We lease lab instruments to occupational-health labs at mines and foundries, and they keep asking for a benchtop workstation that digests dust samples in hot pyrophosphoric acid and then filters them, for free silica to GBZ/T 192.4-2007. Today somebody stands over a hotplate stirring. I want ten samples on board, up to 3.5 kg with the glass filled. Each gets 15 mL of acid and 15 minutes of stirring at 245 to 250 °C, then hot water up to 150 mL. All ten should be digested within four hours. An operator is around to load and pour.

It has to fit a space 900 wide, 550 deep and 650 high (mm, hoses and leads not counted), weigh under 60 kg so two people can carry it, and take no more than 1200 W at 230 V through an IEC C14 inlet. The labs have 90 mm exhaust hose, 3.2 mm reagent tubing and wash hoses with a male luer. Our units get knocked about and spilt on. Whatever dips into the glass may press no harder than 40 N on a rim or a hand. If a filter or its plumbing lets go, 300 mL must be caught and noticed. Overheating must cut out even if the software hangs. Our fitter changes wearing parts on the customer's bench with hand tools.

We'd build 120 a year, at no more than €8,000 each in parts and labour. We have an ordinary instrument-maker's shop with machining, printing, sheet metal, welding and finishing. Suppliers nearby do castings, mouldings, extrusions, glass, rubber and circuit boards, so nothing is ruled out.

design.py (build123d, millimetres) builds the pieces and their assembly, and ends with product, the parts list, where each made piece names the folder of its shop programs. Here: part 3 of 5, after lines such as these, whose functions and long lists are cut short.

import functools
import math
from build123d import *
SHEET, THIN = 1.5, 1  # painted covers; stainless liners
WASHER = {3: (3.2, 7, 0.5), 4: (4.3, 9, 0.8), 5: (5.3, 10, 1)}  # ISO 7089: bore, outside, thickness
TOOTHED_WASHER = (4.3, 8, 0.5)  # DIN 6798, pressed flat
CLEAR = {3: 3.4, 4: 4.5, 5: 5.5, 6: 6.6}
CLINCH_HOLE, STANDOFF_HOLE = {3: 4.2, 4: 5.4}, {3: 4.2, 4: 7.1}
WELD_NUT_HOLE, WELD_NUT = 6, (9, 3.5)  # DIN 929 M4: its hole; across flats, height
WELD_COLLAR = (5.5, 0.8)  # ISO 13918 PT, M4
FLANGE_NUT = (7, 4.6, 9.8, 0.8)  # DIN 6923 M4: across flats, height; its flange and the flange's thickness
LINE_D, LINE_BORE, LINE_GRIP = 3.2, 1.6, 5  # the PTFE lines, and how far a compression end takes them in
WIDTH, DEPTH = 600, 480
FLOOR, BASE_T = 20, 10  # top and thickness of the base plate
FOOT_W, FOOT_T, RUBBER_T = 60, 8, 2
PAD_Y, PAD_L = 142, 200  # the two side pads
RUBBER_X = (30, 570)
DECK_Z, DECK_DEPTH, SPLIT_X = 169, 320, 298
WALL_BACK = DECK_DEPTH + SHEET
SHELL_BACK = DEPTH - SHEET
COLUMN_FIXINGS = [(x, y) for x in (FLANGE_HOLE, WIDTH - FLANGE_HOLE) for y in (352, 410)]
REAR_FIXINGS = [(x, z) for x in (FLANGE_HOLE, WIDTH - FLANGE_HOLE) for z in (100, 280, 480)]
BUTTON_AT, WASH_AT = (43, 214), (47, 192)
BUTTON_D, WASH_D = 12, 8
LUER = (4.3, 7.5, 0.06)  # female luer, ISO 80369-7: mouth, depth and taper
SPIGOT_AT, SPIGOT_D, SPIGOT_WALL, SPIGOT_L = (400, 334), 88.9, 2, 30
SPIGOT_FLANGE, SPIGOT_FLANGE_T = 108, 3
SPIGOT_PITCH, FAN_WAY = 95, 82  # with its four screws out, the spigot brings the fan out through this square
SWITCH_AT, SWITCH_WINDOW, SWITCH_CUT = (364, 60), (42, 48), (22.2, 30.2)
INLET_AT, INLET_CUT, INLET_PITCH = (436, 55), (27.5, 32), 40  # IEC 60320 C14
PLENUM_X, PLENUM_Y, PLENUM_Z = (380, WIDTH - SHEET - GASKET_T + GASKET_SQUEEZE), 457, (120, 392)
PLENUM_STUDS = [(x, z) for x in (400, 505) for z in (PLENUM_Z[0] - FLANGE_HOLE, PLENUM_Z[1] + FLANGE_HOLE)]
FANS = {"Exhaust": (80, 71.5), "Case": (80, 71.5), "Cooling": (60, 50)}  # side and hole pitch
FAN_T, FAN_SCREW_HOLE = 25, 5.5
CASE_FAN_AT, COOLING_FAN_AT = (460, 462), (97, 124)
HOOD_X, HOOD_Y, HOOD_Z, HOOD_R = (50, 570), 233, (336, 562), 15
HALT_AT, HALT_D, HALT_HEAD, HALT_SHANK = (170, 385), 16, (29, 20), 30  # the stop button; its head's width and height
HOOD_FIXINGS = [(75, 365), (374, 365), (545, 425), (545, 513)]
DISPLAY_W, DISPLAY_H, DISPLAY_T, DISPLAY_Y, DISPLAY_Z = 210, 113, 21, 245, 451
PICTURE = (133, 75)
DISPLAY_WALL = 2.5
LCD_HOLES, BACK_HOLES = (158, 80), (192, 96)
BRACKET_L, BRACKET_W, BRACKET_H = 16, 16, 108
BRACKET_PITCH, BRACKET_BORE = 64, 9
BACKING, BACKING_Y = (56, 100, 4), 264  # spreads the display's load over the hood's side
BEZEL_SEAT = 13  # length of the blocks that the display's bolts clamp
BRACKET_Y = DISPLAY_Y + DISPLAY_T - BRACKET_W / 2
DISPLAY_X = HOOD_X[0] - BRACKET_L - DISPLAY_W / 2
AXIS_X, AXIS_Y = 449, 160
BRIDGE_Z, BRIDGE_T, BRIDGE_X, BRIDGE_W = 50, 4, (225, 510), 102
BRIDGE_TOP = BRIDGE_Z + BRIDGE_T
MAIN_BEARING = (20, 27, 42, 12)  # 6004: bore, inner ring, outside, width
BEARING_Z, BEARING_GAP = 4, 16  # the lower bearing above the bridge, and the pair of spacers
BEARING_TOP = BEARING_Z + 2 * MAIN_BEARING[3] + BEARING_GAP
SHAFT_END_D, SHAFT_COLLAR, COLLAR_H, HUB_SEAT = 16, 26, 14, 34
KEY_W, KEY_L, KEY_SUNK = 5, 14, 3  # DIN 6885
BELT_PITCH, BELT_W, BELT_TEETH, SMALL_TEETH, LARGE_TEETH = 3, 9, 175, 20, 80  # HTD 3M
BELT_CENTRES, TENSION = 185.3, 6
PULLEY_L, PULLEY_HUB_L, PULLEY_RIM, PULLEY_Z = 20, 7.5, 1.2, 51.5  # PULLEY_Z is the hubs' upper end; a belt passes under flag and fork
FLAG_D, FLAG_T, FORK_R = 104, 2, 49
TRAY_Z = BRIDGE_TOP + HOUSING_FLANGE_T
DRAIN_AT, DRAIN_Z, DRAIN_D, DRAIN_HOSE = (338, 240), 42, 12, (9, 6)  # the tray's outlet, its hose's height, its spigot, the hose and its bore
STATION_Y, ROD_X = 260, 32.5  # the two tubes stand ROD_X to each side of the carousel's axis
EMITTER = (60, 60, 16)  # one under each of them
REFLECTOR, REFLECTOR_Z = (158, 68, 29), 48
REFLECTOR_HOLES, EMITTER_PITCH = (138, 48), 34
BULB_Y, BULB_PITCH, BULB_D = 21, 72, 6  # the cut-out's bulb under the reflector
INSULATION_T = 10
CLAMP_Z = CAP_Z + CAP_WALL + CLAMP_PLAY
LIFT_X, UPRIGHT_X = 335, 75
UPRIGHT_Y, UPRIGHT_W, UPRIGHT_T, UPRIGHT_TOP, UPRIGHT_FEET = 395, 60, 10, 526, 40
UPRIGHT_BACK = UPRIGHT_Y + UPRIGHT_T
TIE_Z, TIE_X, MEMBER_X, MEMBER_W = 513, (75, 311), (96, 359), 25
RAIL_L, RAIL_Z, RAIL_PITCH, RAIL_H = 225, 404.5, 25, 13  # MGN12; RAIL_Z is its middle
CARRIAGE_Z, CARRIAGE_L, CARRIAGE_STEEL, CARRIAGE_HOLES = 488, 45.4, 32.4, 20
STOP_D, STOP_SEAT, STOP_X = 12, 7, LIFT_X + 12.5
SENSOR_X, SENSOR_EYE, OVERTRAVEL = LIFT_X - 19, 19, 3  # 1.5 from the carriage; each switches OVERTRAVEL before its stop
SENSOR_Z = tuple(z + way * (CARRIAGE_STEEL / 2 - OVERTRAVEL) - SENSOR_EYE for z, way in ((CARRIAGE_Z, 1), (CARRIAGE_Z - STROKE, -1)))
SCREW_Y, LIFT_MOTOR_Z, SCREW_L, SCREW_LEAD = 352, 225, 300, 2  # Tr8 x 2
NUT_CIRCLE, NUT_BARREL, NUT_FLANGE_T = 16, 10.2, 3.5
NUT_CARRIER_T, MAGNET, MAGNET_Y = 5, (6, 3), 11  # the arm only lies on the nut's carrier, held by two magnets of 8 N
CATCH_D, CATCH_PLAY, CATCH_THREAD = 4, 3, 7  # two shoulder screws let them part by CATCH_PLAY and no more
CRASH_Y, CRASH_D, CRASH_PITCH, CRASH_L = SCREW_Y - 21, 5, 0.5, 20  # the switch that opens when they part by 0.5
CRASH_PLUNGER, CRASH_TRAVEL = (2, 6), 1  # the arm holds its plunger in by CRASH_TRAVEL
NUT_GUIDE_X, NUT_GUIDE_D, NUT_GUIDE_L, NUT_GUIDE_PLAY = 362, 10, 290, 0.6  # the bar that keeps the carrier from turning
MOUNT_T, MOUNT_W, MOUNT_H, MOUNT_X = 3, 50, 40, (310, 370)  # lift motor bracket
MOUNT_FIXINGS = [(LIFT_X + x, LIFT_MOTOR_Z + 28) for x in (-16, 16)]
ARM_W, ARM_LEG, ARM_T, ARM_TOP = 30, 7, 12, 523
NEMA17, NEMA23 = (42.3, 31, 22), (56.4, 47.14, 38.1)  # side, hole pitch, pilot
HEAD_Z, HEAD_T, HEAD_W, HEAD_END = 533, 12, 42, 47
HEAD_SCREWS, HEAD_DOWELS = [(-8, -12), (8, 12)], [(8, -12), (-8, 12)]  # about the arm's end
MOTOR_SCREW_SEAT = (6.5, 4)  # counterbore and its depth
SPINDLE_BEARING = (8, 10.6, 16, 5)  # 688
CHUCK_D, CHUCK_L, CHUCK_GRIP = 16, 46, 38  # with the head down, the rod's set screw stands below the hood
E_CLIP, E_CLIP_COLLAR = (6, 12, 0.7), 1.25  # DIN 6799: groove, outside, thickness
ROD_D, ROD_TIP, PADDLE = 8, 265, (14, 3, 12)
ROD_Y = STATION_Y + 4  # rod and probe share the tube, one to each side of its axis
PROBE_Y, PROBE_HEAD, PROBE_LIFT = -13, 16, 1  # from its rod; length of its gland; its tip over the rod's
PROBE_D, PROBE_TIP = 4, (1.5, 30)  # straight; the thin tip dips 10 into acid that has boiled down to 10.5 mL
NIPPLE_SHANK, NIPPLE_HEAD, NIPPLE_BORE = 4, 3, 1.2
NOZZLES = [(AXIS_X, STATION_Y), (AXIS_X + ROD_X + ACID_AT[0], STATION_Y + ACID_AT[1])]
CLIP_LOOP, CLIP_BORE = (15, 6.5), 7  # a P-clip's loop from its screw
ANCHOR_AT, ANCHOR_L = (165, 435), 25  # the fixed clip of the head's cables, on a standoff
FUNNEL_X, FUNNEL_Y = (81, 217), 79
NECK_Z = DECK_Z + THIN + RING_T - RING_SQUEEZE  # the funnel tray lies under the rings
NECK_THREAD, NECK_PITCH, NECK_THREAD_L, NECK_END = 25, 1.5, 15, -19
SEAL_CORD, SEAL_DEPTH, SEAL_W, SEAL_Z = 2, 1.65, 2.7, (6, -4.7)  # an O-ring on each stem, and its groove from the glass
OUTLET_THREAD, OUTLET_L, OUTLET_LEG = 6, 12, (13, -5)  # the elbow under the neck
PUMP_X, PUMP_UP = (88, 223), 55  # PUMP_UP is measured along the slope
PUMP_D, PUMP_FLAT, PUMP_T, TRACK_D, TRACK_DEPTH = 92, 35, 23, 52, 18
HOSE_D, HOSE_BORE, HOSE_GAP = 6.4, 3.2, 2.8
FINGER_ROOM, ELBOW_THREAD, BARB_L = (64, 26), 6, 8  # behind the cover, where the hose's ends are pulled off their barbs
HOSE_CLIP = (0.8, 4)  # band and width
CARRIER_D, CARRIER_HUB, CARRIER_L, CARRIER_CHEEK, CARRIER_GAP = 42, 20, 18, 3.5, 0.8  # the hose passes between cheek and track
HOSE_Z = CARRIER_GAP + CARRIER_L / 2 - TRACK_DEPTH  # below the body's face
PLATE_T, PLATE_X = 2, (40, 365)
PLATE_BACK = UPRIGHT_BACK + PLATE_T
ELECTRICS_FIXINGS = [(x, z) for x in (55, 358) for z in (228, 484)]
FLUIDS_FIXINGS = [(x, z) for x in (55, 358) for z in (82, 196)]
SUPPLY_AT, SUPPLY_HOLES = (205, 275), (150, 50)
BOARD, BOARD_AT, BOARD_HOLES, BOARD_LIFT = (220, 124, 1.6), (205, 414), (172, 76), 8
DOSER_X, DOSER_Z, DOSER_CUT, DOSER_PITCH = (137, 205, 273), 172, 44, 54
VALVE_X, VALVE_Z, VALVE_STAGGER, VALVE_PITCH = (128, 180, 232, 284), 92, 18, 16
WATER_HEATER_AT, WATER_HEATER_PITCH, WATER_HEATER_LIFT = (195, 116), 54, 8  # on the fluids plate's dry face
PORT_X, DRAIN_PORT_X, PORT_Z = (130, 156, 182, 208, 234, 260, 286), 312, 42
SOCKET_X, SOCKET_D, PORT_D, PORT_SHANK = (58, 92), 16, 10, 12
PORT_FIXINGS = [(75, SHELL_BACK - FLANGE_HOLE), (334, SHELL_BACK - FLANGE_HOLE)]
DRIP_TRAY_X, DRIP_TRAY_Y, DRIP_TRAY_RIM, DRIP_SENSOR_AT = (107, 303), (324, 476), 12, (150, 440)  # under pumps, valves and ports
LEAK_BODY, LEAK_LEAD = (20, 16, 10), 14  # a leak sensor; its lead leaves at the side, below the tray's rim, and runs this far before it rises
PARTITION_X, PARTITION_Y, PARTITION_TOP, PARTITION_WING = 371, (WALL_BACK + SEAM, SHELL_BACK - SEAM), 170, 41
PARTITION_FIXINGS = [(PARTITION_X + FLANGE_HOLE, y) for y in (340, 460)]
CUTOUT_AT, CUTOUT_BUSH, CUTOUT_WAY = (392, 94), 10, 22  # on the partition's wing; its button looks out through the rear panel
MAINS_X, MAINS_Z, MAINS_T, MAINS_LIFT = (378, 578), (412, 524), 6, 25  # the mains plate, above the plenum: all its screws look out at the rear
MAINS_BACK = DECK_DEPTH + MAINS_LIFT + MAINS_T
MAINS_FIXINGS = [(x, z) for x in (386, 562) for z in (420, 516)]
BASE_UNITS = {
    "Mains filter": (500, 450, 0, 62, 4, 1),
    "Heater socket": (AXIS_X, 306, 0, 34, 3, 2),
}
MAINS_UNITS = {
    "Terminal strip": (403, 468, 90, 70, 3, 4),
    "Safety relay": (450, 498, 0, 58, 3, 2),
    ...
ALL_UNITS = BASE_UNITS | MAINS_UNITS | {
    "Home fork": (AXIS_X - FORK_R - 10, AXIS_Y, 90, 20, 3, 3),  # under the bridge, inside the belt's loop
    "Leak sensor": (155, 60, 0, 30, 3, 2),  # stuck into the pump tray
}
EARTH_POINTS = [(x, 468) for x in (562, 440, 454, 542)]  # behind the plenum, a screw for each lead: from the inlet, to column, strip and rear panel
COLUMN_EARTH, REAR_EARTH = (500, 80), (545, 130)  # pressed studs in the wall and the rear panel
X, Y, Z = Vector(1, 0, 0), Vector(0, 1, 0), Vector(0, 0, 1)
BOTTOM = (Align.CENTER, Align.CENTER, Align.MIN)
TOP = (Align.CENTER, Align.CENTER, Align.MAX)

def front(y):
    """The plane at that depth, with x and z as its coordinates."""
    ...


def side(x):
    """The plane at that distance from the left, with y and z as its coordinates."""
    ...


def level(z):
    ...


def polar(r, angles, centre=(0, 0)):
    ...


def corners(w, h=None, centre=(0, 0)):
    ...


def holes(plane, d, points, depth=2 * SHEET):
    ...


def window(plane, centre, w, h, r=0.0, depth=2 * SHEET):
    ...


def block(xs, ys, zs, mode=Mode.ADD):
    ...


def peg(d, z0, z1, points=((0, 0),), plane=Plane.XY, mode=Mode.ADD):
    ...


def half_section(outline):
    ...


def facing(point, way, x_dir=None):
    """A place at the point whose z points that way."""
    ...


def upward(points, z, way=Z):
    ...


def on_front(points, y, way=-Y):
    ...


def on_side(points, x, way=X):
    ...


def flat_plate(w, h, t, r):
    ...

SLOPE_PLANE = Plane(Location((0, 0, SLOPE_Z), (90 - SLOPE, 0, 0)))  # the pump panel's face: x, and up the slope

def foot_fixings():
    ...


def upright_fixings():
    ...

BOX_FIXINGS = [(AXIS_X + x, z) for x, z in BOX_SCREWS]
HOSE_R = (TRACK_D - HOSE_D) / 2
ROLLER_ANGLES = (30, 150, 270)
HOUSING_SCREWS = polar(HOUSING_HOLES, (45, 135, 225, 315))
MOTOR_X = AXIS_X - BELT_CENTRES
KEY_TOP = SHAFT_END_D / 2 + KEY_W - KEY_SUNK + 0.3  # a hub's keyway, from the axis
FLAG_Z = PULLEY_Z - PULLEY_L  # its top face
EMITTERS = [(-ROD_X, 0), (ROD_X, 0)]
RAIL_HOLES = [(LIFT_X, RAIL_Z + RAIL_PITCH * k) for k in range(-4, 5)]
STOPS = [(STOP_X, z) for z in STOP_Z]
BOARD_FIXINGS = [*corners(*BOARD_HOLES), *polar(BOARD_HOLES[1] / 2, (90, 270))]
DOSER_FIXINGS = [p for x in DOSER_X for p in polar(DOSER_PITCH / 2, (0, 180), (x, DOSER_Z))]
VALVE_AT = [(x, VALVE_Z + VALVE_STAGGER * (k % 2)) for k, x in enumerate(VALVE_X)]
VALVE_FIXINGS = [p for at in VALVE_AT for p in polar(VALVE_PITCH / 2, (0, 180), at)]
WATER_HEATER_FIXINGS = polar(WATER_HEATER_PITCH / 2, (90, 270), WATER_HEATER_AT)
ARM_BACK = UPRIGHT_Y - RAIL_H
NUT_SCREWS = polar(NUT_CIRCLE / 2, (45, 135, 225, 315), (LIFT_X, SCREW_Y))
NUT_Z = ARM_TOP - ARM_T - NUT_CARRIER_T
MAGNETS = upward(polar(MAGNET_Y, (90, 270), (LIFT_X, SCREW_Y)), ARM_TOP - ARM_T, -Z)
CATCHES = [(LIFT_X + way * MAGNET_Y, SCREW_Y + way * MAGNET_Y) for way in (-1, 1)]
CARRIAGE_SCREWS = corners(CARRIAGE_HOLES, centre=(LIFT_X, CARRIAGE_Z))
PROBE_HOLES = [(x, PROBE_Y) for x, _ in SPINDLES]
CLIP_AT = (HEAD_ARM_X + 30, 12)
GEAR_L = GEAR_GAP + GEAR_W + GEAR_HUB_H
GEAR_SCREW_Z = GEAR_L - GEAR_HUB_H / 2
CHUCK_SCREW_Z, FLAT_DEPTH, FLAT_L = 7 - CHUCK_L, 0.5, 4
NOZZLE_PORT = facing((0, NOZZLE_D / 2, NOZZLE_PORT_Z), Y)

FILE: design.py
def make_stirring_rod():  # its tip lies on z = 0
    with BuildPart() as rod:
        peg(ROD_D, PADDLE[2], HEAD_Z - CHUCK_L + CHUCK_GRIP - ROD_TIP)
        with BuildSketch(Plane.XZ), Locations((0, PADDLE[2] / 2 + 0.5)):
            RectangleRounded(PADDLE[0], PADDLE[2] + 1, 4)
        extrude(amount=PADDLE[1] / 2, both=True)
    return rod.part


# ---- Standard parts
@functools.cache
def make_standard(name):
    """A screw, nut, washer, pin or foot by its standard name."""
    kind, size = name.split()
    d, length = (*(float(v) for v in size.lstrip("M").split("x")), 0)[:2]
    if kind == "DIN6799":
        return make_e_clip()
    if kind == "DIN929":
        return make_weld_nut(d)
    if kind == "DIN6923":
        return make_flange_nut(d)
    r, shank = d / 2, [(d / 2, -length, 0.12 * d), (0, -length)]
    outlines = {
        "ISO4762": lambda: [(0, d), (0.75 * d + 0.5, d, 0.1 * d), (0.75 * d + 0.5, 0), (r, 0), *shank],
        "ISO7380": lambda: [(0, 0.55 * d), (0.4 * d, 0.55 * d), (0.75 * d, 0.35 * d), (0.95 * d, 0.08 * d), (0.95 * d, 0), (r, 0), *shank],
        "ISO10642": lambda: [(0, 0), (1.12 * d, 0), (r, -0.62 * d), *shank],
        "ISO4026": lambda: [(0, 0), (r, 0), *shank],
        "TAPPING": lambda: [(0, 0.83 * d), (0.63 * d, 0.83 * d), (0.95 * d, 0.48 * d), (0.95 * d, 0), (r, 0), (r, 0.8 * d - length), (0.1 * d, -length), (0, -length)],
        "ISO2338": lambda: [(0, 0), (0, length), (r, length, 0.1 * d), (r, 0, 0.1 * d)],
        "STUD": lambda: [(0, 0), (0, length), (r, length, 0.12 * d), (r, 0)],
        "ISO13918": lambda: [(0, 0), (0, length), (r, length, 0.12 * d), (r, WELD_COLLAR[1]), (WELD_COLLAR[0] / 2, WELD_COLLAR[1]), (WELD_COLLAR[0] / 2, 0)],
        "ISO7379": lambda: [(0, length + d), (3.5, length + d, 0.3), (3.5, length), (CATCH_D / 2, length), (CATCH_D / 2, 0), (r, 0), (r, -CATCH_THREAD, 0.12 * d), (0, -CATCH_THREAD)],
        "STANDOFF": lambda: [(r, 0), (r, length), (STANDOFF_HOLE[d] / 2, length), (STANDOFF_HOLE[d] / 2, 0)],
        "CLINCH": lambda: [(r, -0.9), (r, r), (0.8 * d + 0.75, r), (0.8 * d + 0.75, 0), (CLINCH_HOLE[d] / 2, 0), (CLINCH_HOLE[d] / 2, -0.9)],
        "FOOT": lambda: [(0, 0), (r, 0), (0.84 * r, -length), (0, -length)],
        "MAGNET": lambda: [(0, 0), (0, length), (r, length, 0.15), (r, 0, 0.15)],
    }
    if kind in ("ISO7089", "DIN6798"):
        return make_ring(*(WASHER[d] if kind == "ISO7089" else TOOTHED_WASHER))
    if kind in ("ISO4032", "ISO4035"):
        return make_nut(d, {3: 5.5, 4: 7, 5: 8, 8: 13, 10: 16}[d], {3: 2.4, 4: 3.2, 5: 4.7}[d] if kind == "ISO4032" else r)
    with BuildPart() as part:
        revolve(half_section(outlines[kind]()), Axis.Z)
        if kind.startswith(("ISO4", "ISO7", "ISO10", "TAP")):
            with BuildSketch(level(part.part.bounding_box().max.Z)):
                RegularPolygon(d * (0.25 if kind == "ISO4026" else 0.32), 6, major_radius=False)
            extrude(amount=-0.38 * d, mode=Mode.SUBTRACT)
    return part.part


def make_e_clip():  # it opens along x
    groove, outside, t = E_CLIP
    with BuildPart() as clip:
        with BuildSketch():
            Circle(outside / 2)
            Circle(groove / 2, mode=Mode.SUBTRACT)
            Rectangle(outside, 0.87 * groove, align=(Align.MIN, Align.CENTER), mode=Mode.SUBTRACT)
        extrude(amount=t)
    return clip.part


def make_nut(d, flats, height):
    with BuildPart() as nut:
        with BuildSketch():
            RegularPolygon(flats / 2, 6, major_radius=False)
            Circle(d / 2, mode=Mode.SUBTRACT)
        extrude(amount=height)
    return nut.part


def make_weld_nut(d):  # its pilot centres it in the sheet
    with BuildPart() as nut:
        add(make_nut(d, *WELD_NUT))
        peg(WELD_NUT_HOLE - 0.05, -0.5, 0)
        holes(level(0), d, [(0, 0)])
    return nut.part


def make_flange_nut(d):
    flats, height, flange, t = FLANGE_NUT
    with BuildPart() as nut:
        add(make_nut(d, flats, height))
        add(make_ring(d, flange, t))
    return nut.part


def make_ring(bore, d, height):
    """A bearing's ring, a washer or a plain spacer."""
    with BuildPart() as ring:
        Cylinder(d / 2, height, align=BOTTOM)
        Hole(bore / 2)
    return ring.part


def make_turned(*outline):
    with BuildPart() as part:
        revolve(half_section(list(outline)), Axis.Z)
    return part.part


# Circlips DIN 471 20 x 1.2 and DIN 472 42 x 1.75
EXTERNAL_CIRCLIP_T = 1.2  # ring thickness
EXTERNAL_CIRCLIP_LUG = 4  # height of the lugs, across the ring
EXTERNAL_CIRCLIP_B = 2.6  # ring's width opposite the gap
EXTERNAL_CIRCLIP_HOLE = 2  # plier holes
EXTERNAL_CIRCLIP_WIDE = 4  # width of a lug, along the ring
EXTERNAL_CIRCLIP_GROOVE = 19  # groove diameter

EXTERNAL_CIRCLIP_GAP = 3.6  # gap between the lugs, fitted
INTERNAL_CIRCLIP_T = 1.75  # ring thickness
INTERNAL_CIRCLIP_LUG = 5.9  # height of the lugs, across the ring
INTERNAL_CIRCLIP_B = 4.1  # ring's width opposite the gap
INTERNAL_CIRCLIP_HOLE = 2.5  # plier holes
INTERNAL_CIRCLIP_GROOVE = 44.5  # groove diameter
INTERNAL_CIRCLIP_GAP = 7.1  # gap between the lugs, fitted


def make_external_circlip_ring():
    inner = EXTERNAL_CIRCLIP_GROOVE / 2  # it sits on the groove's floor
    across = EXTERNAL_CIRCLIP_GAP / 2 + EXTERNAL_CIRCLIP_WIDE / 2  # from the middle to a plier hole
    with BuildPart() as ring:
        with BuildSketch() as flat:
            with Locations((0, 0.2 * EXTERNAL_CIRCLIP_B)):
                Circle(inner + 0.8 * EXTERNAL_CIRCLIP_B)  # off centre: the ring thins towards its lugs
            with Locations((-across, -0.6 * inner), (across, -0.6 * inner)):
                Rectangle(EXTERNAL_CIRCLIP_WIDE, inner + EXTERNAL_CIRCLIP_LUG, align=(Align.CENTER, Align.MAX))
            Circle(inner + EXTERNAL_CIRCLIP_LUG, mode=Mode.INTERSECT)
            Circle(inner, mode=Mode.SUBTRACT)
            Rectangle(EXTERNAL_CIRCLIP_GAP, inner + 2 * EXTERNAL_CIRCLIP_LUG, align=(Align.CENTER, Align.MAX), mode=Mode.SUBTRACT)
            fillet(flat.vertices(), 0.15 * EXTERNAL_CIRCLIP_B)
            down = math.sqrt((inner + EXTERNAL_CIRCLIP_LUG - EXTERNAL_CIRCLIP_HOLE) ** 2 - across**2)
            with Locations((-across, -down), (across, -down)):
                Circle(EXTERNAL_CIRCLIP_HOLE / 2, mode=Mode.SUBTRACT)  # for the pliers
        extrude(amount=EXTERNAL_CIRCLIP_T)
    return ring.part


def make_internal_circlip_ring():
    outer = INTERNAL_CIRCLIP_GROOVE / 2  # it presses on the groove's floor
    reach, across = outer - INTERNAL_CIRCLIP_LUG + INTERNAL_CIRCLIP_HOLE, INTERNAL_CIRCLIP_GAP / 2 + INTERNAL_CIRCLIP_HOLE  # a plier hole from the middle of the ring, and of the gap
    turn = math.asin(across / reach)
    with BuildPart() as ring:
        with BuildSketch() as flat:
            Circle(outer + INTERNAL_CIRCLIP_B)
            with Locations((0, -0.2 * INTERNAL_CIRCLIP_B)):
                Circle(outer - 0.8 * INTERNAL_CIRCLIP_B, mode=Mode.SUBTRACT)  # off centre: the ring thins towards its lugs
            with Locations(Location((0, 0, 0), (0, 0, math.degrees(turn)))):
                with Locations((-INTERNAL_CIRCLIP_GAP / 4, -outer)):
                    Rectangle(2 * INTERNAL_CIRCLIP_HOLE + INTERNAL_CIRCLIP_GAP / 2, 2 * INTERNAL_CIRCLIP_LUG)
            mirror(about=Plane.YZ)
            Circle(outer, mode=Mode.INTERSECT)
            Rectangle(INTERNAL_CIRCLIP_GAP, 2 * outer, align=(Align.CENTER, Align.MAX), mode=Mode.SUBTRACT)
            fillet(flat.vertices(), 0.2 * INTERNAL_CIRCLIP_B)
            with Locations(*[(side * across, -reach * math.cos(turn)) for side in (-1, 1)]):
                Circle(INTERNAL_CIRCLIP_HOLE / 2, mode=Mode.SUBTRACT)  # for the pliers
        extrude(amount=INTERNAL_CIRCLIP_T)
    return ring.part


def make_key():
    with BuildPart() as key:
        with BuildSketch(side(0)):
            SlotOverall(KEY_L, KEY_W, rotation=90)
        extrude(amount=KEY_W)
    return key.part


def make_o_ring(bore):
    with BuildPart() as ring:
        Torus((bore + SEAL_CORD) / 2, SEAL_CORD / 2)
    return ring.part


def make_grommet(hole, bore, sheet):
    r, rim = bore / 2, hole / 2 + 1.5
    return make_turned((r, 2, 0.4), (rim, 2, 0.8), (rim, 0), (hole / 2, 0), (hole / 2, -sheet), (rim, -sheet), (rim, -sheet - 2, 0.8), (r, -sheet - 2, 0.4))


def make_cable_bush():
    r, end = BRACKET_BORE / 2 + 0.05, -BACKING[2] - SHEET - BRACKET_L  # over its ribs
    return make_turned((r - 1, 1, 0.4), (r + 2, 1), (r + 2, 0), (r, 0), (r, end, 0.4), (r - 1, end))


def make_panel_fitting(d, head, height, shank):
    """A head on z = 0 and a threaded shank below it."""
    return make_turned((0, height), (head / 2, height, 0.5), (head / 2, 0), (d / 2, 0), (d / 2, -shank), (0, -shank))


COMPRESSION_D, COMPRESSION_L = 8, 6  # the nut on a line's end; its ferrule is left out
PORT_HEAD, WASH_SHANK = 4, 12


def compression_end(z, way):
    """The outline of a line's nut that stands on z, from its foot over its mouth to the bore."""
    mouth = z + way * COMPRESSION_L
    return [(COMPRESSION_D / 2 - 1, z), (COMPRESSION_D / 2 - 1, mouth, 0.4), (LINE_D / 2, mouth), (LINE_D / 2, mouth - way * LINE_GRIP), (LINE_BORE / 2, mouth - way * LINE_GRIP)]


def barbed_end(z, way):
    """The same for the drain hose's barb."""
    r, tip = DRAIN_HOSE[1] / 2, z + way * 2 * DRAIN_HOSE[1]
    return [(r, z), (r, tip - way * 4), (r + 0.4, tip - way * 4), (r - 0.3, tip), (r - 0.8, tip)]


def make_union(end):
    body = [(PORT_D / 2 + 2, PORT_HEAD, 0.5), (PORT_D / 2 + 2, 0), (PORT_D / 2, 0), (PORT_D / 2, -PORT_SHANK)]
    return make_turned(*end(PORT_HEAD, 1)[::-1], *body, *end(-PORT_SHANK, -1))


def make_wash_port():  # a hand hose's male luer opens its valve, which is left out
    mouth, depth, taper = LUER
    luer = [(LINE_BORE / 2, 1 - depth), ((mouth - taper * depth) / 2, 1 - depth), (mouth / 2, 1)]
    return make_turned(*luer, (WASH_D / 2 + 1.5, 1, 0.4), (WASH_D / 2 + 1.5, 0), (WASH_D / 2, 0), (WASH_D / 2, -WASH_SHANK), *compression_end(-WASH_SHANK, -1))


def line_ends(mouths, length):
    """Compression ends of that length, with their mouths at these places."""
    for mouth in mouths:
        peg(COMPRESSION_D, -length, 0, plane=Plane(mouth))
        peg(LINE_D, -LINE_GRIP, 0, plane=Plane(mouth), mode=Mode.SUBTRACT)


def make_nipple():
    barb = NIPPLE_HEAD + 6
    return make_turned((NIPPLE_BORE / 2, barb), (1.1, barb, 0.3), (1.1, NIPPLE_HEAD), (3.5, NIPPLE_HEAD, 0.4), (3.5, 0), (2, 0), (2, -NIPPLE_SHANK), (NIPPLE_BORE / 2, -NIPPLE_SHANK))


OUTLET_MOUTH = facing((0, *OUTLET_LEG), Y)


def make_outlet_elbow():  # its shoulder lies on z = 0, and its leg points along y
    reach, z = OUTLET_LEG
    with BuildPart() as elbow:
        peg(OUTLET_THREAD, 0, OUTLET_L)
        peg(11, z - 4.5, 0)
        line_ends([OUTLET_MOUTH], reach)
        peg(3, z - 1.5, OUTLET_L, mode=Mode.SUBTRACT)
        peg(LINE_BORE, 0, -reach, [(0, z)], Plane.XZ, Mode.SUBTRACT)
    return elbow.part


DRAIN_LEG = 8  # from the drain elbow's axis to the root of its barb


def make_drain_elbow():  # its shoulder lies on z = 0, and its barb points along y
    z, bore = DRAIN_Z - TRAY_Z, DRAIN_HOSE[1] - 1.6
    barb = make_turned((bore / 2, 0), (DRAIN_HOSE[0] / 2, 0), (DRAIN_HOSE[0] / 2, DRAIN_LEG), *barbed_end(DRAIN_LEG, 1))
    with BuildPart() as elbow:
        peg(DRAIN_D, 0, THIN)
        peg(DRAIN_D + 2, z - 6, 0)
        with Locations(facing((0, 0, z), Y)):
            add(barb)
        peg(DRAIN_D - 3, z - bore / 2, THIN, mode=Mode.SUBTRACT)
        peg(bore, 0, -DRAIN_LEG, [(0, z)], Plane.XZ, Mode.SUBTRACT)
    return elbow.part


def make_rubber_stop():
    return make_turned((2.65, 0), (2.65, STOP_SEAT), (4.5, STOP_SEAT), (4.5, 12), (STOP_D / 2, 12, 0.5), (STOP_D / 2, 0))


def make_hex_spacer(d, flats, height):
    with BuildPart() as spacer:
        with BuildSketch():
            RegularPolygon(flats / 2, 6, major_radius=False)
        extrude(amount=height)
        peg(d, -8, 0)
        peg(d, height - 10, height, mode=Mode.SUBTRACT)
    return spacer.part


# ---- Motors: the flange lies on z = 0, the shaft points along z and the socket along -y
MOTORS = {"Carousel": (NEMA23, 56, 8, 21), "Lift": (NEMA17, 48, 8, SCREW_L), "Stirrer": (NEMA17, 20, 5, 24), "Pump": (NEMA17, 60, 5, 24)}  # frame, length, shaft, its length
MOTOR_CAP = 5


def make_motor_case(name):
    (size, pitch, pilot), length, shaft, _ = MOTORS[name]
    with BuildPart() as case:
        Box(size, size, length, align=TOP)
        chamfer(case.edges().filter_by(Axis.Z), 4)
        with BuildSketch(level(-MOTOR_CAP)):  # the laminations lie a little inside the end caps
            Rectangle(2 * size, 2 * size)
            RectangleRounded(size - 0.6, size - 0.6, 10, mode=Mode.SUBTRACT)
        extrude(amount=2 * MOTOR_CAP + 2 - length, mode=Mode.SUBTRACT)
        peg(pilot, 0, 1.8)
        peg(shaft + 0.1, 2 - length, 2, mode=Mode.SUBTRACT)
        peg(0.6 * size + 0.4, MOTOR_CAP - length, -MOTOR_CAP, mode=Mode.SUBTRACT)
        if size > 50:
            holes(level(0), 5.1, corners(pitch), MOTOR_CAP)
            peg(10.4, -length, -MOTOR_CAP, corners(pitch), mode=Mode.SUBTRACT)
        else:
            holes(level(0), 3, corners(pitch), 4.5)
        block((-8, 8), (-size / 2 - 4, 1 - size / 2), (-length, 6 - length))
    return case.part


def make_motor_rotor(name):
    (size, _, _), length, shaft, reach = MOTORS[name]
    with BuildPart() as rotor:
        peg(shaft, 2.2 - length, reach)
        chamfer(rotor.edges().group_by(Axis.Z)[-1], 0.4)
        peg(0.6 * size, MOTOR_CAP + 0.2 - length, -MOTOR_CAP - 0.2)
        if reach < SCREW_L:
            block((-shaft, shaft), (shaft / 2 - FLAT_DEPTH, shaft), (4 if size > 50 else 6, reach), Mode.SUBTRACT)
    return rotor.part


def make_lift_nut():  # its flange bears on z = 0
    with BuildPart() as nut:
        peg(NUT_BARREL, -5, 10)
        peg(22, -NUT_FLANGE_T, 0)
        holes(level(0), 8.1, [(0, 0)], 10)
        holes(level(0), 3.5, polar(NUT_CIRCLE / 2, (45, 135, 225, 315)), NUT_FLANGE_T)
    return nut.part


def rail_section(play):
    half = [(6 + play, -play), (6 + play, 3.6), (5 + play, 4.6), (5 + play, 5.4), (6 + play, 6.4), (6 + play, 8 + play)]
    with BuildSketch(Plane.XZ) as section:
        Polygon(*half, *((-x, z) for x, z in half[::-1]), align=None)
    return section.sketch


def make_lift_rail():
    with BuildPart() as rail:
        extrude(rail_section(0), amount=RAIL_L / 2, both=True)
        with Locations(*upward([(0, z - RAIL_Z) for _, z in RAIL_HOLES], 8)):
            CounterBoreHole(1.75, 3, 4.5)
    return rail.part


def make_lift_carriage():
    with BuildPart() as carriage:
        block((-13.5, 13.5), (-CARRIAGE_STEEL / 2, CARRIAGE_STEEL / 2), (3, RAIL_H))
        block((-13.1, 13.1), (-CARRIAGE_L / 2, CARRIAGE_L / 2), (3, RAIL_H - 0.5))
        extrude(rail_section(0.1), amount=CARRIAGE_L, both=True, mode=Mode.SUBTRACT)
        holes(level(RAIL_H), 3, corners(CARRIAGE_HOLES), 3.5)
    return carriage.part


def make_lift_sensor():
    with BuildPart() as sensor:
        block((-4, 4), (-5, SENSOR_EYE + 4), (0, 8))
        holes(level(0), 3.2, [(0, 0)], 8)
    return sensor.part


def make_crash_switch():  # its plunger, pressed in, ends on z = 0
    (d, length), top = CRASH_PLUNGER, -CRASH_TRAVEL
    return make_turned((0, -length), (d / 2 + 0.05, -length), (d / 2 + 0.05, top), (CRASH_D / 2, top, 0.3), (CRASH_D / 2, top - CRASH_L), (0, top - CRASH_L))


def make_crash_plunger():
    d, length = CRASH_PLUNGER
    return make_turned((0, 0), (d / 2, 0, 0.3), (d / 2, -length), (0, -length))


def pitch_radius(teeth):
    return teeth * BELT_PITCH / (2 * math.pi)


def make_pulley(teeth, bore, hub):  # the hub's end lies on z = 0
    tip = pitch_radius(teeth) - 0.38
    with BuildPart() as pulley:
        with BuildSketch(level(PULLEY_HUB_L)):
            Circle(tip)
            with PolarLocations(tip - 0.3, teeth):
                Circle(0.98, mode=Mode.SUBTRACT)
        extrude(amount=PULLEY_L - PULLEY_HUB_L)
        for z in (PULLEY_HUB_L, PULLEY_L - PULLEY_RIM):
            peg(2 * tip + 4, z, z + PULLEY_RIM)
        peg(hub, 0, PULLEY_HUB_L)
        holes(level(0), bore, [(0, 0)], PULLEY_L)
        if bore == SHAFT_END_D:
            block((0, KEY_TOP), (-KEY_W / 2, KEY_W / 2), (0, PULLEY_L), Mode.SUBTRACT)
        else:
            peg(4, -1, -hub, [(0, PULLEY_HUB_L / 2)], Plane.XZ, Mode.SUBTRACT)
    return pulley.part


def make_belt():  # from the motor's pulley at the origin to the carousel's along x
    with BuildPart() as belt:
        with BuildSketch():
            for grow, mode in ((0.8, Mode.ADD), (-0.38, Mode.SUBTRACT)):
                small, large = pitch_radius(SMALL_TEETH) + grow, pitch_radius(LARGE_TEETH) + grow
                angle = 90 + math.degrees(math.asin((large - small) / BELT_CENTRES))
                (a, d), (b, c) = polar(small, (angle, -angle)), polar(large, (angle, -angle), (BELT_CENTRES, 0))
                with BuildLine():
                    Line(a, b)
                    ThreePointArc(b, (BELT_CENTRES + large, 0), c)
                    Line(c, d)
                    ThreePointArc(d, (-small, 0), a)
                make_face(mode=mode)
        extrude(amount=BELT_W / 2, both=True)
    return belt.part


def make_fan(name):  # its outlet lies on z = 0; frame and impeller are one solid
    size, pitch = FANS[name]
    with BuildPart() as fan:
        with BuildSketch() as flange:
            RectangleRounded(size, size, 4)
            with Locations(*corners(pitch)):
                Circle(2, mode=Mode.SUBTRACT)
        extrude(amount=6)
        with Locations((0, 0, FAN_T - 6)):
            add(extrude(flange.sketch, amount=6, mode=Mode.PRIVATE))
        peg(size - 1, 0, FAN_T)
        if name == "Exhaust":  # ribbed corners bear the nuts
            peg(8, 0, FAN_T, corners(pitch))
            holes(level(0), CLEAR[4], corners(pitch), FAN_T)
        holes(level(0), size - 4, [(0, 0)], FAN_T)
        peg(0.4 * size, 0, FAN_T - 2)
        Box(size - 2, 4, 3, align=BOTTOM)
        Box(4, size - 2, 3, align=BOTTOM)
        with PolarLocations(0.32 * size - 2, 7), Locations(Location((0, 0, 13), (50, 0, 0))):
            Box(0.3 * size, 16, 1)
    return fan.part


# ---- Liquid parts
def make_pump_hose():  # drawn round: the rollers pinch it to 2.8
    end = FINGER_ROOM[1]
    with BuildPart() as hose:
        with BuildLine():
            Line((-HOSE_R, end), (-HOSE_R, 0))
            ThreePointArc((-HOSE_R, 0), (0, -HOSE_R), (HOSE_R, 0))
            Line((HOSE_R, 0), (HOSE_R, end))
        with BuildSketch(front(end)), Locations((-HOSE_R, 0)):
            Circle(HOSE_D / 2)
            Circle(HOSE_BORE / 2, mode=Mode.SUBTRACT)
        sweep()
    return hose.part


def make_hose_clip():  # round z, with its ears along y
    band, width = HOSE_CLIP
    r = HOSE_D / 2 - 0.2
    with BuildPart() as clip:
        add(make_ring(2 * r, 2 * (r + band), width))
        for s in (-1, 1):
            block((s * 0.6, s * (0.6 + band)), (r + 0.1, r + 4), (0, width))
    return clip.part


ELBOW_SHANK, ELBOW_MOUTH = PUMP_FLAT - FINGER_ROOM[1], facing((0, 4.5, -12), -Z)
DOSER_MOUTHS = [facing((x, -31, 16), -Y) for x in (12, -12)]  # in, out
VALVE_MOUTHS = [facing((19, 0, 10), X), facing((-19, 0, 10), -X), facing((0, -19, 10), -Y)]  # left, right and down, as it hangs
WATER_MOUTHS = [facing((x, -30, 24), -Y) for x in (35, -35)]  # in, out


def make_hose_elbow():  # its shank screws into the pump's body and ends in the hose's barb
    with BuildPart() as elbow:
        block((-4.5, 4.5), (0, 9), (-4.5, 4.5))
        peg(ELBOW_THREAD, 0, ELBOW_SHANK, plane=Plane.XZ)
        peg(HOSE_BORE + 0.3, 0, ELBOW_SHANK + BARB_L, plane=Plane.XZ)
        line_ends([ELBOW_MOUTH], 8)
        peg(2, -5.5, ELBOW_SHANK + BARB_L, plane=Plane.XZ, mode=Mode.SUBTRACT)
        peg(LINE_BORE, -12, 0, [(0, 4.5)], mode=Mode.SUBTRACT)
    return elbow.part


def make_doser_case():
    with BuildPart() as case:
        block((-21, 21), (-21, 21), (-40, 0))
        chamfer(case.edges().filter_by(Axis.Z), 4)
        add(flat_plate(DOSER_PITCH + 10, 52, 3, 6))
        peg(46, 3, 26)
        block((-18, 18), (-23, 0), (3, 26))
        line_ends(DOSER_MOUTHS, 8)
        block((-8, 8), (10, 16), (-44, -40))  # socket
        peg(38, 8, 26, mode=Mode.SUBTRACT)
        peg(5.1, -10, 8, mode=Mode.SUBTRACT)
        holes(level(0), CLEAR[3], polar(DOSER_PITCH / 2, (0, 180)))
    return case.part


def make_doser_rotor():
    with BuildPart() as rotor:
        peg(5, -9.8, 22)
        peg(12, 9, 22, polar(11.5, ROLLER_ANGLES))
        peg(36, 22, 25)
    return rotor.part


def make_valve():
    with BuildPart() as valve:
        Box(26, 26, 18, align=BOTTOM)
        peg(25, 18, 46)
        line_ends(VALVE_MOUTHS, 6)
        block((-4, 4), (10, 15), (38, 44))
        holes(level(0), 3, polar(VALVE_PITCH / 2, (0, 180)), 7)
    return valve.part


# ---- Electric units
def base_unit(name, foot, body):
    """A foot of length and width with its two holes, and on it a body of length, width and height."""
    _, _, _, pitch, size, t = ALL_UNITS[name]
    with BuildPart() as unit:
        add(flat_plate(*foot, t, 2))
        Box(*body, align=BOTTOM)
        peg(2 * size + 1.5, t, body[2], polar(pitch / 2, (0, 180)), mode=Mode.SUBTRACT)
        holes(level(0), CLEAR[size], polar(pitch / 2, (0, 180)), t)
    return unit.part


def make_mains_filter():
    return base_unit("Mains filter", (72, 20), (50, 44, 30))


def make_filter_terminals():
    with BuildPart() as insulator:
        block((25, 27), (-17, 17), (16, 28))
        for y in (-12, 12):
            block((27, 33), (y - 0.4, y + 0.4), (18.85, 25.15))  # tabs of 6.3
    return insulator.part


def make_terminal_strip():
    with BuildPart() as unit:
        add(base_unit("Terminal strip", (80, 22), (60, 22, 16)))
        with Locations((0, 0, 16)), GridLocations(10, 11, 6, 2):
            Hole(3, 4)
    return unit.part


def make_safety_relay():
    with BuildPart() as unit:
        add(base_unit("Safety relay", (68, 34), (48, 34, 36)))
        with Locations((0, 0, 36)), GridLocations(14, 16, 3, 2):
            Box(0.8, 6.3, 16)
    return unit.part


def make_solid_state_relay():
    with BuildPart() as unit:
        add(base_unit("Water relay", (60, 45), (58, 44, 20)))
        peg(8, 20, 23, corners(44, 25.4))
    return unit.part


def make_water_heater():  # its unions point down
    with BuildPart() as unit:
        add(flat_plate(30, WATER_HEATER_PITCH + 12, 2, 2))
        Box(30, 24, 10, align=BOTTOM)
        peg(40, -50, 50, [(0, 24)], side(0))
        line_ends(WATER_MOUTHS, 14)
        holes(level(0), CLEAR[4], polar(WATER_HEATER_PITCH / 2, (90, 270)), 2)
    return unit.part


def make_heater_terminals():  # a sealed cap with a gland for three cores
    with BuildPart() as cap:
        peg(40, 50, 66, [(0, 24)], side(0))
        peg(16, 66, 76, [(0, 24)], side(0))
    return cap.part


HEATER_PLUG = (24, 20, 13)


def make_heater_socket():
    with BuildPart() as socket:
        add(base_unit("Heater socket", (44, 14), HEATER_PLUG))
        block((-9, 9), (-10, -2), (2, 11), Mode.SUBTRACT)
        block((4, 9), (-10, -2), (9, 11))  # its key
    return socket.part


def make_heater_plug():
    with BuildPart() as plug:
        block((-10, 10), (-22, -10), (1, 12))
        block((-8.9, 8.9), (-10, -2.2), (2.1, 10.9))
        block((3.9, 9), (-10, -2), (8.9, 11), Mode.SUBTRACT)
    return plug.part


def make_leak_sensor():
    return base_unit("Leak sensor", (40, LEAK_BODY[1]), LEAK_BODY)


def make_home_fork():
    gap = BRIDGE_Z - FLAG_Z + FLAG_T / 2
    with BuildPart() as unit:
        add(base_unit("Home fork", (28, 8), (8, 8, gap + 5.5)))
        for low, high in ((gap - 5.5, gap - 2.5), (gap + 2.5, gap + 5.5)):
            block((-3, 3), (0, 13), (low, high))
    return unit.part


def make_earth_tag():
    with BuildPart() as tag:
        peg(9, 0, 1)
        block((-2.5, 2.5), (-16, 0), (0, 1))
        block((-2.5, 2.5), (-16, -8), (0, 5))
        holes(level(0), 4.3, [(0, 0)])
    return tag.part


def make_power_supply():
    with BuildPart() as supply:
        Box(215, 115, 30, align=BOTTOM)
        block((90.5, 108), (-56, 56), (16, 30), Mode.SUBTRACT)
        with Locations((99, 0, 16)), GridLocations(0, 9.5, 1, 9):
            Cylinder(3, 4)
        with Locations((20, 0, 30)), GridLocations(10, 0, 12, 1):
            Box(4, 90, 2, mode=Mode.SUBTRACT)
        holes(level(0), 4, corners(*SUPPLY_HOLES), 4.5)
    return supply.part


def make_supply_cover():  # clips over the terminals
    with BuildPart() as cover:
        block((90.5, 107.5), (-56, 56), (28.5, 30))
    return cover.part


def make_emitter():  # its socket stands on z = 0
    w, d, t = EMITTER
    with BuildPart() as emitter:
        with Locations((0, 0, 12)):
            add(flat_plate(w, d, t, 3))
        Box(44, 18, 12, align=BOTTOM)
        peg(12, -8, 0)
        with Locations((0, 0, 12 + t)), GridLocations(0, 8, 1, 7):
            Box(w - 10, 3, 2, mode=Mode.SUBTRACT)
        holes(level(0), 4, polar(EMITTER_PITCH / 2, (0, 180)), 9)
    return emitter.part


def make_insulation():
    with BuildPart() as board:
        add(flat_plate(*REFLECTOR[:2], INSULATION_T, 2))
        holes(level(0), CLEAR[4], corners(*REFLECTOR_HOLES), INSULATION_T)
        for centre in EMITTERS:
            window(level(0), centre, EMITTER_PITCH + 12, 18, 4, INSULATION_T)
        window(level(0), (0, BULB_Y), BULB_PITCH + 12, 14, 4, INSULATION_T)
    return board.part


def make_cutout():  # its bush and its button point along z
    with BuildPart() as cutout:
        Box(32, 44, 24, align=TOP)
        peg(CUTOUT_BUSH, 0, 7.5)
        peg(5, 0, 9)
        for y in (0, -14):
            block((16, 24), (y - 0.4, y + 0.4), (-15.65, -9.35))  # tabs of 6.3
    return cutout.part


def make_cutout_bulb():  # its plate lies on z = 0
    with BuildPart() as bulb:
        add(flat_plate(BULB_PITCH + 8, 12, 1, 2))
        peg(BULB_D, -28, 28, [(0, 0.8 + BULB_D / 2)], side(0))
        holes(level(0), CLEAR[3], polar(BULB_PITCH / 2, (0, 180)))
    return bulb.part


def make_probe():  # its gland's shoulder lies on z = 0
    (tip_d, tip_l), end, stem = PROBE_TIP, ROD_TIP + PROBE_LIFT - HEAD_Z, PROBE_D / 2
    gland = [(0, 8), (2, 8, 0.4), (2, 0), (4, 0), (4, -PROBE_HEAD, 1), (stem, -PROBE_HEAD)]
    return make_turned(*gland, (stem, end + tip_l + 3), (tip_d / 2, end + tip_l), (tip_d / 2, end, 0.3), (0, end))


def make_cable_clip():
    with BuildPart() as clip:
        block((-5, 5), (-5, CLIP_LOOP[0] + 2), (0, 2))
        peg(CLIP_BORE + 4, -5, 5, [CLIP_LOOP], side(0))
        peg(CLIP_BORE, -5, 5, [CLIP_LOOP], side(0), Mode.SUBTRACT)
        holes(level(0), CLEAR[4], [(0, 0)])
    return clip.part


def make_touch_screen():  # its glass lies on z = 0
    with BuildPart() as screen:
        Box(PICTURE[0] + 8, PICTURE[1] + 8, 8, align=TOP)
        with Locations((0, 0, -9.6)):
            add(flat_plate(LCD_HOLES[0] + 9, LCD_HOLES[1] + 9, 1.6, 3))
        holes(level(-8), 3.2, corners(*LCD_HOLES))
        block((56, 64), (-8, 8), (-15, -9))  # socket
    return screen.part


def make_inlet():
    w, h = INLET_CUT
    with BuildPart() as inlet:
        with BuildSketch() as flange:
            Polygon((-27, 0), (-15.5, -18), (15.5, -18), (27, 0), (15.5, 18), (-15.5, 18), align=None)
            fillet(flange.vertices(), 6)
        extrude(amount=3)
        with BuildSketch():
            RectangleRounded(w - 0.4, h - 0.4, 2.3)
        extrude(amount=-24)
        with BuildSketch(level(3)), Locations((0, 5)):
            Polygon((-12.3, -8.3), (12.3, -8.3), (12.3, 3.3), (7.3, 8.3), (-7.3, 8.3), (-12.3, 3.3), align=None)
        extrude(amount=-16.5, mode=Mode.SUBTRACT)
        for x, y in ((-7, 3), (7, 3), (0, 7)):
            block((x - 1, x + 1), (y - 2, y + 2), (-14, 1.5))
            block((x - 0.4, x + 0.4), (y - 3.15, y + 3.15), (-32, -24))
        window(level(3), (0, -10.2), 24, 8, depth=0.6)  # fuse drawer
        with Locations(*upward(polar(INLET_PITCH / 2, (0, 180)), 3)):
            CounterSinkHole(CLEAR[3] / 2, 3.36, counter_sink_angle=90)
    return inlet.part


def make_switch_housing():
    w, h = SWITCH_CUT
    with BuildPart() as housing:
        add(flat_plate(25, 32, 2.2, 1))
        Box(w - 0.2, h - 0.2, 17, align=TOP)
        for s in (-1, 1):  # snap wedges
            with BuildSketch(side(0)):
                Polygon((s * (h / 2 - 0.2), -SHEET), (s * (h / 2 + 0.5), -SHEET), (s * (h / 2 - 0.2), -11), align=None)
            extrude(amount=5, both=True)
        block((-10.2, 10.2), (-14, 14), (-5, 3), Mode.SUBTRACT)
        with Locations((0, 0, -17)), GridLocations(11, 16, 2, 2):
            Box(6.3, 0.8, 9, align=TOP)
    return housing.part


def make_switch_rocker():
    with BuildPart() as rocker:
        with BuildSketch(side(0)):
            Polygon((-13.8, -5), (13.8, -5), (13.8, 3), (0, 3.5), (-13.8, 7), align=None)
        extrude(amount=10, both=True)
    return rocker.part


# ---- Places
AXIS = (AXIS_X, AXIS_Y)
SPINDLE_FOOT = Pos(*AXIS, BRIDGE_TOP)
CAROUSEL_MOTOR = facing((MOTOR_X, AXIS_Y, BRIDGE_TOP), -Z, -Y) * Rot(Z=180)
LIFT_MOTOR = Pos(LIFT_X, SCREW_Y, LIFT_MOTOR_Z) * Rot(Z=-90)
HEAD = Pos(AXIS_X, ROD_Y, HEAD_Z)
CRASH_SWITCH = Pos(LIFT_X, CRASH_Y, ARM_TOP - ARM_T)
STIRRER_MOTOR = HEAD * Rot(Z=180)
STIRRERS = [HEAD * Rot(Z=turn) * Pos(X=ROD_X) for turn in (180, 0)]
WHEELS = [p * Pos(Z=HEAD_T) for p in STIRRERS]
HEATER = Pos(AXIS_X, STATION_Y, REFLECTOR_Z)
EMITTER_PLACES = [HEATER * Pos(*centre, THIN) for centre in EMITTERS]
BULB = HEATER * facing((0, BULB_Y, 0), -Z)
CUTOUT = facing((CUTOUT_AT[0], PARTITION_Y[1] - SHEET, CUTOUT_AT[1]), Y)
DAMS = [Pos(AXIS_X, STATION_Y, TRAY_Z + THIN) * Rot(Z=turn) for turn in (0, 180)]
CLAMPS = [Pos(AXIS_X, STATION_Y, CLAMP_Z) * Rot(Z=turn) for turn in (0, 180)]
DRAIN = Pos(*DRAIN_AT, TRAY_Z)
WATER_HEATER = facing((WATER_HEATER_AT[0], UPRIGHT_BACK - WATER_HEATER_LIFT, WATER_HEATER_AT[1]), -Y)
PUMPS = [SLOPE_PLANE.location * Pos(x, PUMP_UP) for x in PUMP_X]
PUMP_BODIES = [p * Pos(Z=-SHEET) for p in PUMPS]
PUMP_MOTORS = [p * Pos(Z=-PUMP_T) for p in PUMP_BODIES]
CARRIERS = [p * Pos(Z=CARRIER_GAP - TRACK_DEPTH) for p in PUMP_BODIES]
ELBOWS = [p * Pos(x, PUMP_FLAT, HOSE_Z) for p in PUMP_BODIES for x in (-HOSE_R, HOSE_R)]
HOSE_CLIPS = [elbow * facing((0, -ELBOW_SHANK - BARB_L / 2 + HOSE_CLIP[1] / 2, 0), -Y) for elbow in ELBOWS]
NECKS = [Pos(x, FUNNEL_Y, NECK_Z) for x in FUNNEL_X]
OUTLETS = [neck * Pos(Z=NECK_END) for neck in NECKS]
DISPLAY = facing((DISPLAY_X, DISPLAY_Y + DISPLAY_T, DISPLAY_Z), -Y)
SCREEN = DISPLAY * Pos(Z=DISPLAY_T - DISPLAY_WALL)
SWITCH = facing((WIDTH - SHEET, *SWITCH_AT), X)
INLET = facing((WIDTH, *INLET_AT), X)
SPIGOT = facing((WIDTH, *SPIGOT_AT), X)
# The case fan blows inwards: column and hood stand under pressure, so clean air leaves by the rods' keyholes and no fume enters
FAN_PLACES = {"Exhaust": facing((WIDTH, *SPIGOT_AT), -X), "Case": facing((CASE_FAN_AT[0], SHELL_BACK - FAN_T, CASE_FAN_AT[1]), Y), "Cooling": facing((SPLIT_X - SHEET, *COOLING_FAN_AT), -X)}
UNITS = {name: Pos(x, y, FLOOR) * Rot(Z=turn) for name, (x, y, turn, *_) in BASE_UNITS.items()}
UNITS |= {name: facing((x, MAINS_BACK, z), Y) * Rot(Z=turn) for name, (x, z, turn, *_) in MAINS_UNITS.items()}
UNITS |= {"Home fork": facing((*ALL_UNITS["Home fork"][:2], BRIDGE_Z), -Z, Y), "Leak sensor": Pos(*ALL_UNITS["Leak sensor"][:2], FLOOR + THIN)}
DRIP_SENSOR = Pos(*DRIP_SENSOR_AT, FLOOR + THIN) * Rot(Z=180)
SUPPLY = facing((SUPPLY_AT[0], PLATE_BACK, SUPPLY_AT[1]), Y)
CONTROLLER = facing((BOARD_AT[0], PLATE_BACK + BOARD_LIFT, BOARD_AT[1]), Y, -X)
DOSERS = [facing((x, PLATE_BACK, DOSER_Z), Y, -X) for x in DOSER_X]
VALVES = [facing((x, PLATE_BACK, z), Y, -X) for x, z in VALVE_AT]
*PORTS, DRAIN_PORT = on_front([(x, PORT_Z) for x in (*PORT_X, DRAIN_PORT_X)], SHELL_BACK, Y)
SOCKETS = on_front([(x, PORT_Z) for x in SOCKET_X], SHELL_BACK, Y)
BUTTON, WASH_PORT = on_front([BUTTON_AT, WASH_AT], DECK_DEPTH)
HALT = on_front([HALT_AT], HOOD_Y)[0]
SENSORS = on_front([(SENSOR_X, z) for z in SENSOR_Z], UPRIGHT_Y)
NOZZLE_PLACES = upward(NOZZLES, HOOD_Z[0])
PROBES = [HEAD * Pos(*at) for at in PROBE_HOLES]
NIPPLES = [nozzle * NOZZLE_PORT for nozzle in NOZZLE_PLACES]
CLIPS = [HEAD * Pos(*CLIP_AT, HEAD_T), *on_front([ANCHOR_AT], DECK_DEPTH - ANCHOR_L)]
EARTH_TAGS = upward(EARTH_POINTS, FLOOR)
COVER_TAGS = [facing((COLUMN_EARTH[0], WALL_BACK, COLUMN_EARTH[1]), Y, -X), *on_front([REAR_EARTH], SHELL_BACK)]
TAG_TOP = 1 + TOOTHED_WASHER[2]
DISPLAY_BOLTS = polar(BRACKET_PITCH / 2, (90, 270), (BRACKET_Y, DISPLAY_Z))
BEZEL_INSIDE = HOOD_X[0] - BRACKET_L - BEZEL_SEAT
MAIN_BEARINGS = [SPINDLE_FOOT * Pos(Z=z) for z in (BEARING_Z, BEARING_TOP - MAIN_BEARING[3])]

SPINDLE_BEARINGS = [p * Pos(Z=HEAD_T - k * SPINDLE_BEARING[3]) for p in STIRRERS for k in (2, 1)]
MOTOR_PULLEY = CAROUSEL_MOTOR * Pos(Z=BRIDGE_TOP - PULLEY_Z)
FOOT_Z = RUBBER_T


def within(places, inner):
    return [outer * place for outer in places for place in inner]


def unit_screws(units, size):
    places = {name: ALL_UNITS[name] for name in units if ALL_UNITS[name][4] == size}
    return [UNITS[name] * Pos(way * pitch / 2, 0, t) for name, (_, _, _, pitch, _, t) in places.items() for way in (1, -1)]


# Each kind of standard part: its name as sold
STANDARD = {
    "Foot screw": ("ISO10642 M5x16", upward(foot_fixings(), FOOT_Z, -Z)),
    "Rubber foot": ("FOOT 20x2", upward([(x, y) for x in RUBBER_X for y in (FOOT_W / 2, PAD_Y + PAD_L * 0.4, DEPTH - FOOT_W / 2)], FOOT_Z)),
    "Upright screw": ("ISO4762 M5x20", upward(upright_fixings(), FLOOR - BASE_T, -Z)),
    "Rail screw": ("ISO4762 M3x10", on_front(RAIL_HOLES, UPRIGHT_Y - 3.5)),
    "Stop screw": ("ISO4762 M5x16", on_front(STOPS, UPRIGHT_Y - STOP_SEAT)),
    "Sensor screw": ("ISO7380 M3x16", on_front([(SENSOR_X, z) for z in SENSOR_Z], UPRIGHT_Y - 8)),
    "Lift motor screw": ("ISO4762 M3x6", within([LIFT_MOTOR], upward(corners(NEMA17[1]), MOUNT_T))),
    "Mount screw": ("ISO4762 M4x12", on_front(MOUNT_FIXINGS, UPRIGHT_Y - MOUNT_T)),
    "Carriage screw": ("ISO4762 M3x10", on_front(CARRIAGE_SCREWS, ARM_BACK - ARM_LEG)),
    "Lift nut screw": ("ISO7380 M3x8", upward(NUT_SCREWS, NUT_Z - NUT_FLANGE_T, -Z)),
    "Nut guide screw": ("ISO4762 M4x12", upward([(NUT_GUIDE_X, SCREW_Y)], LIFT_MOTOR_Z, -Z)),
    "Arm magnet": (f"MAGNET {MAGNET[0]}x{MAGNET[1]}", [place * Pos(Z=-MAGNET[1]) for place in MAGNETS]),
    "Catch screw": (f"ISO7379 M3x{NUT_CARRIER_T + CATCH_PLAY}", upward(CATCHES, ARM_TOP - ARM_T, -Z)),
    "Head dowel": ("ISO2338 4x20", upward([(LIFT_X + x, ROD_Y + y) for x, y in HEAD_DOWELS], ARM_TOP - 10)),
    "Head screw": ("ISO4762 M5x30", upward([(LIFT_X + x, ROD_Y + y) for x, y in HEAD_SCREWS], HEAD_Z + HEAD_T)),
    "Stirrer motor screw": ("ISO4762 M3x12", within([HEAD], upward(corners(NEMA17[1]), HEAD_T - MOTOR_SCREW_SEAT[1]))),
    "Wheel set screw": ("ISO4026 M3x8", within(WHEELS, [facing((0, FLAT_DEPTH - SPINDLE_BEARING[0] / 2 - 8, GEAR_SCREW_Z), -Y)])),
    "Spindle clip": (f"DIN6799 {E_CLIP[0]}", [p * Pos(Z=GEAR_L) for p in WHEELS]),
    "Pinion set screw": ("ISO4026 M3x5", [HEAD * facing((0, FLAT_DEPTH - 2.5 - 5, HEAD_T + GEAR_SCREW_Z), -Y)]),
    "Rod set screw": ("ISO4026 M4x4", within(STIRRERS, [facing((0, -ROD_D / 2 - 4, CHUCK_SCREW_Z), -Y)])),
    "Clip screw": ("ISO7380 M4x10", [clip * Pos(Z=2) for clip in CLIPS]),
    "Clip standoff": (f"STANDOFF M4x{ANCHOR_L}", on_front([ANCHOR_AT], DECK_DEPTH)),
    "Member screw": ("ISO4762 M4x20", on_front([(x, TIE_Z) for x in MEMBER_X], UPRIGHT_BACK + UPRIGHT_T, Y)),
    "Tie screw": ("ISO4762 M4x30", on_front([(x, TIE_Z) for x in TIE_X], UPRIGHT_BACK + UPRIGHT_T, Y)),
    "Plate screw": ("ISO7380 M4x10", on_front(ELECTRICS_FIXINGS + FLUIDS_FIXINGS, PLATE_BACK, Y)),
    "Supply screw": ("ISO7380 M4x6", on_front(corners(*SUPPLY_HOLES, SUPPLY_AT), UPRIGHT_BACK)),
    "Board standoff": ("STANDOFF M3x10", within([CONTROLLER], upward(BOARD_FIXINGS, -BOARD_LIFT - PLATE_T))),
    "Board screw": ("ISO7380 M3x8", within([CONTROLLER], upward(BOARD_FIXINGS, BOARD[2]))),
    "Doser nut": ("CLINCH M3", on_front(DOSER_FIXINGS, UPRIGHT_BACK)),
    "Doser screw": ("ISO7380 M3x8", on_front(DOSER_FIXINGS, PLATE_BACK + 3, Y)),
    "Valve screw": ("ISO7380 M3x8", on_front(VALVE_FIXINGS, UPRIGHT_BACK)),
    "Water heater standoff": (f"STANDOFF M4x{WATER_HEATER_LIFT + PLATE_T}", on_front(WATER_HEATER_FIXINGS, PLATE_BACK)),
    "Water heater screw": ("ISO4762 M4x10", on_front(WATER_HEATER_FIXINGS, UPRIGHT_BACK - WATER_HEATER_LIFT - 2)),
    "Port nut": (f"ISO4035 M{PORT_D}x1", within([*PORTS, DRAIN_PORT], [facing((0, 0, -SHEET), -Z)])),
    "Cut-out nut": (f"ISO4035 M{CUTOUT_BUSH}x1", [CUTOUT * Pos(Z=SHEET)]),
    "Unit screw": ("ISO4762 M4x10", unit_screws(BASE_UNITS, 4)),
    "Mains standoff": (f"STANDOFF M4x{MAINS_LIFT}", on_front(MAINS_FIXINGS, DECK_DEPTH, Y)),
    "Mains plate screw": ("ISO4762 M4x16", on_front(MAINS_FIXINGS, MAINS_BACK, Y)),
    "Relay screw": ("ISO4762 M4x10", unit_screws(MAINS_UNITS, 4)),
    "Small relay screw": ("ISO4762 M3x10", unit_screws(MAINS_UNITS, 3)),
    "Fork screw": ("ISO4762 M3x8", unit_screws(["Home fork"], 3)),
    "Earth washer": ("DIN6798 M4", [tag * Pos(Z=1) for tag in EARTH_TAGS + COVER_TAGS]),
    "Earth screw": ("ISO4762 M4x10", [tag * Pos(Z=TAG_TOP) for tag in EARTH_TAGS]),
    "Earth stud": ("STUD M4x10", [tag * Pos(Z=-SHEET) for tag in COVER_TAGS]),
    "Earth nut": ("ISO4032 M4", [tag * Pos(Z=TAG_TOP) for tag in COVER_TAGS]),
    "Small unit screw": ("ISO4762 M3x10", unit_screws(BASE_UNITS, 3)),
    "Bracket screw": ("ISO4762 M4x10", upward(PARTITION_FIXINGS + PORT_FIXINGS, FLOOR + SHEET)),
    "Column nut": ("CLINCH M4", upward(COLUMN_FIXINGS, FLOOR + SHEET)),
    "Column screw": ("ISO4762 M4x16", upward(COLUMN_FIXINGS, FLOOR - BASE_T, -Z)),
    "Wall nut": ("CLINCH M4", on_front(HOOD_FIXINGS, WALL_BACK, Y)),
    "Rear nut": ("CLINCH M4", on_front(REAR_FIXINGS, SHELL_BACK - SHEET)),
    "Rear screw": ("ISO7380 M4x8", on_front(REAR_FIXINGS, DEPTH, Y)),
    "Plenum stud": ("STUD M4x10", on_front(PLENUM_STUDS, DECK_DEPTH, Y)),
    "Plenum nut": ("ISO4032 M4", on_front(PLENUM_STUDS, WALL_BACK + THIN, Y)),
    "Exhaust fan stud": ("STUD M4x35", within([SPIGOT], upward(corners(FANS["Exhaust"][1]), SPIGOT_FLANGE_T, -Z))),
    "Exhaust fan nut": ("ISO4032 M4", within([SPIGOT], upward(corners(FANS["Exhaust"][1]), -FAN_T, -Z))),
    "Fume box nut": ("DIN929 M4", on_front(BOX_FIXINGS, WALL_BACK + THIN, Y)),
    "Fume box screw": ("ISO7380 M4x10", on_front(BOX_FIXINGS, DECK_DEPTH - SHEET)),
    "Spigot nut": ("DIN929 M4", on_side(corners(SPIGOT_PITCH, centre=SPIGOT_AT), PLENUM_X[1] - THIN, -X)),
    "Spigot screw": ("ISO10642 M4x12", within([SPIGOT], upward(corners(SPIGOT_PITCH), SPIGOT_FLANGE_T))),
    "Case fan screw": ("TAPPING 5x10", within([FAN_PLACES["Case"]], upward(corners(FANS["Case"][1]), FAN_T + SHEET))),
    "Cooling fan screw": ("TAPPING 5x10", within([FAN_PLACES["Cooling"]], upward(corners(FANS["Cooling"][1]), -SHEET, -Z))),
    "Inlet screw": ("ISO10642 M3x10", within([INLET], upward(polar(INLET_PITCH / 2, (0, 180)), 3))),
    "Inlet nut": ("ISO4032 M3", within([INLET], upward(polar(INLET_PITCH / 2, (0, 180)), -SHEET, -Z))),
    "Wash port nut": (f"ISO4035 M{WASH_D}", [WASH_PORT * facing((0, 0, -SHEET), -Z)]),
    "Housing washer": ("ISO7089 M4", within([SPINDLE_FOOT], upward(HOUSING_SCREWS, -BRIDGE_T, -Z))),
    "Housing screw": ("ISO4762 M4x10", within([SPINDLE_FOOT], upward(HOUSING_SCREWS, -BRIDGE_T - WASHER[4][2], -Z))),
    "Carousel motor screw": ("ISO4762 M5x16", within([CAROUSEL_MOTOR], upward(corners(NEMA23[1]), -MOTOR_CAP, -Z))),
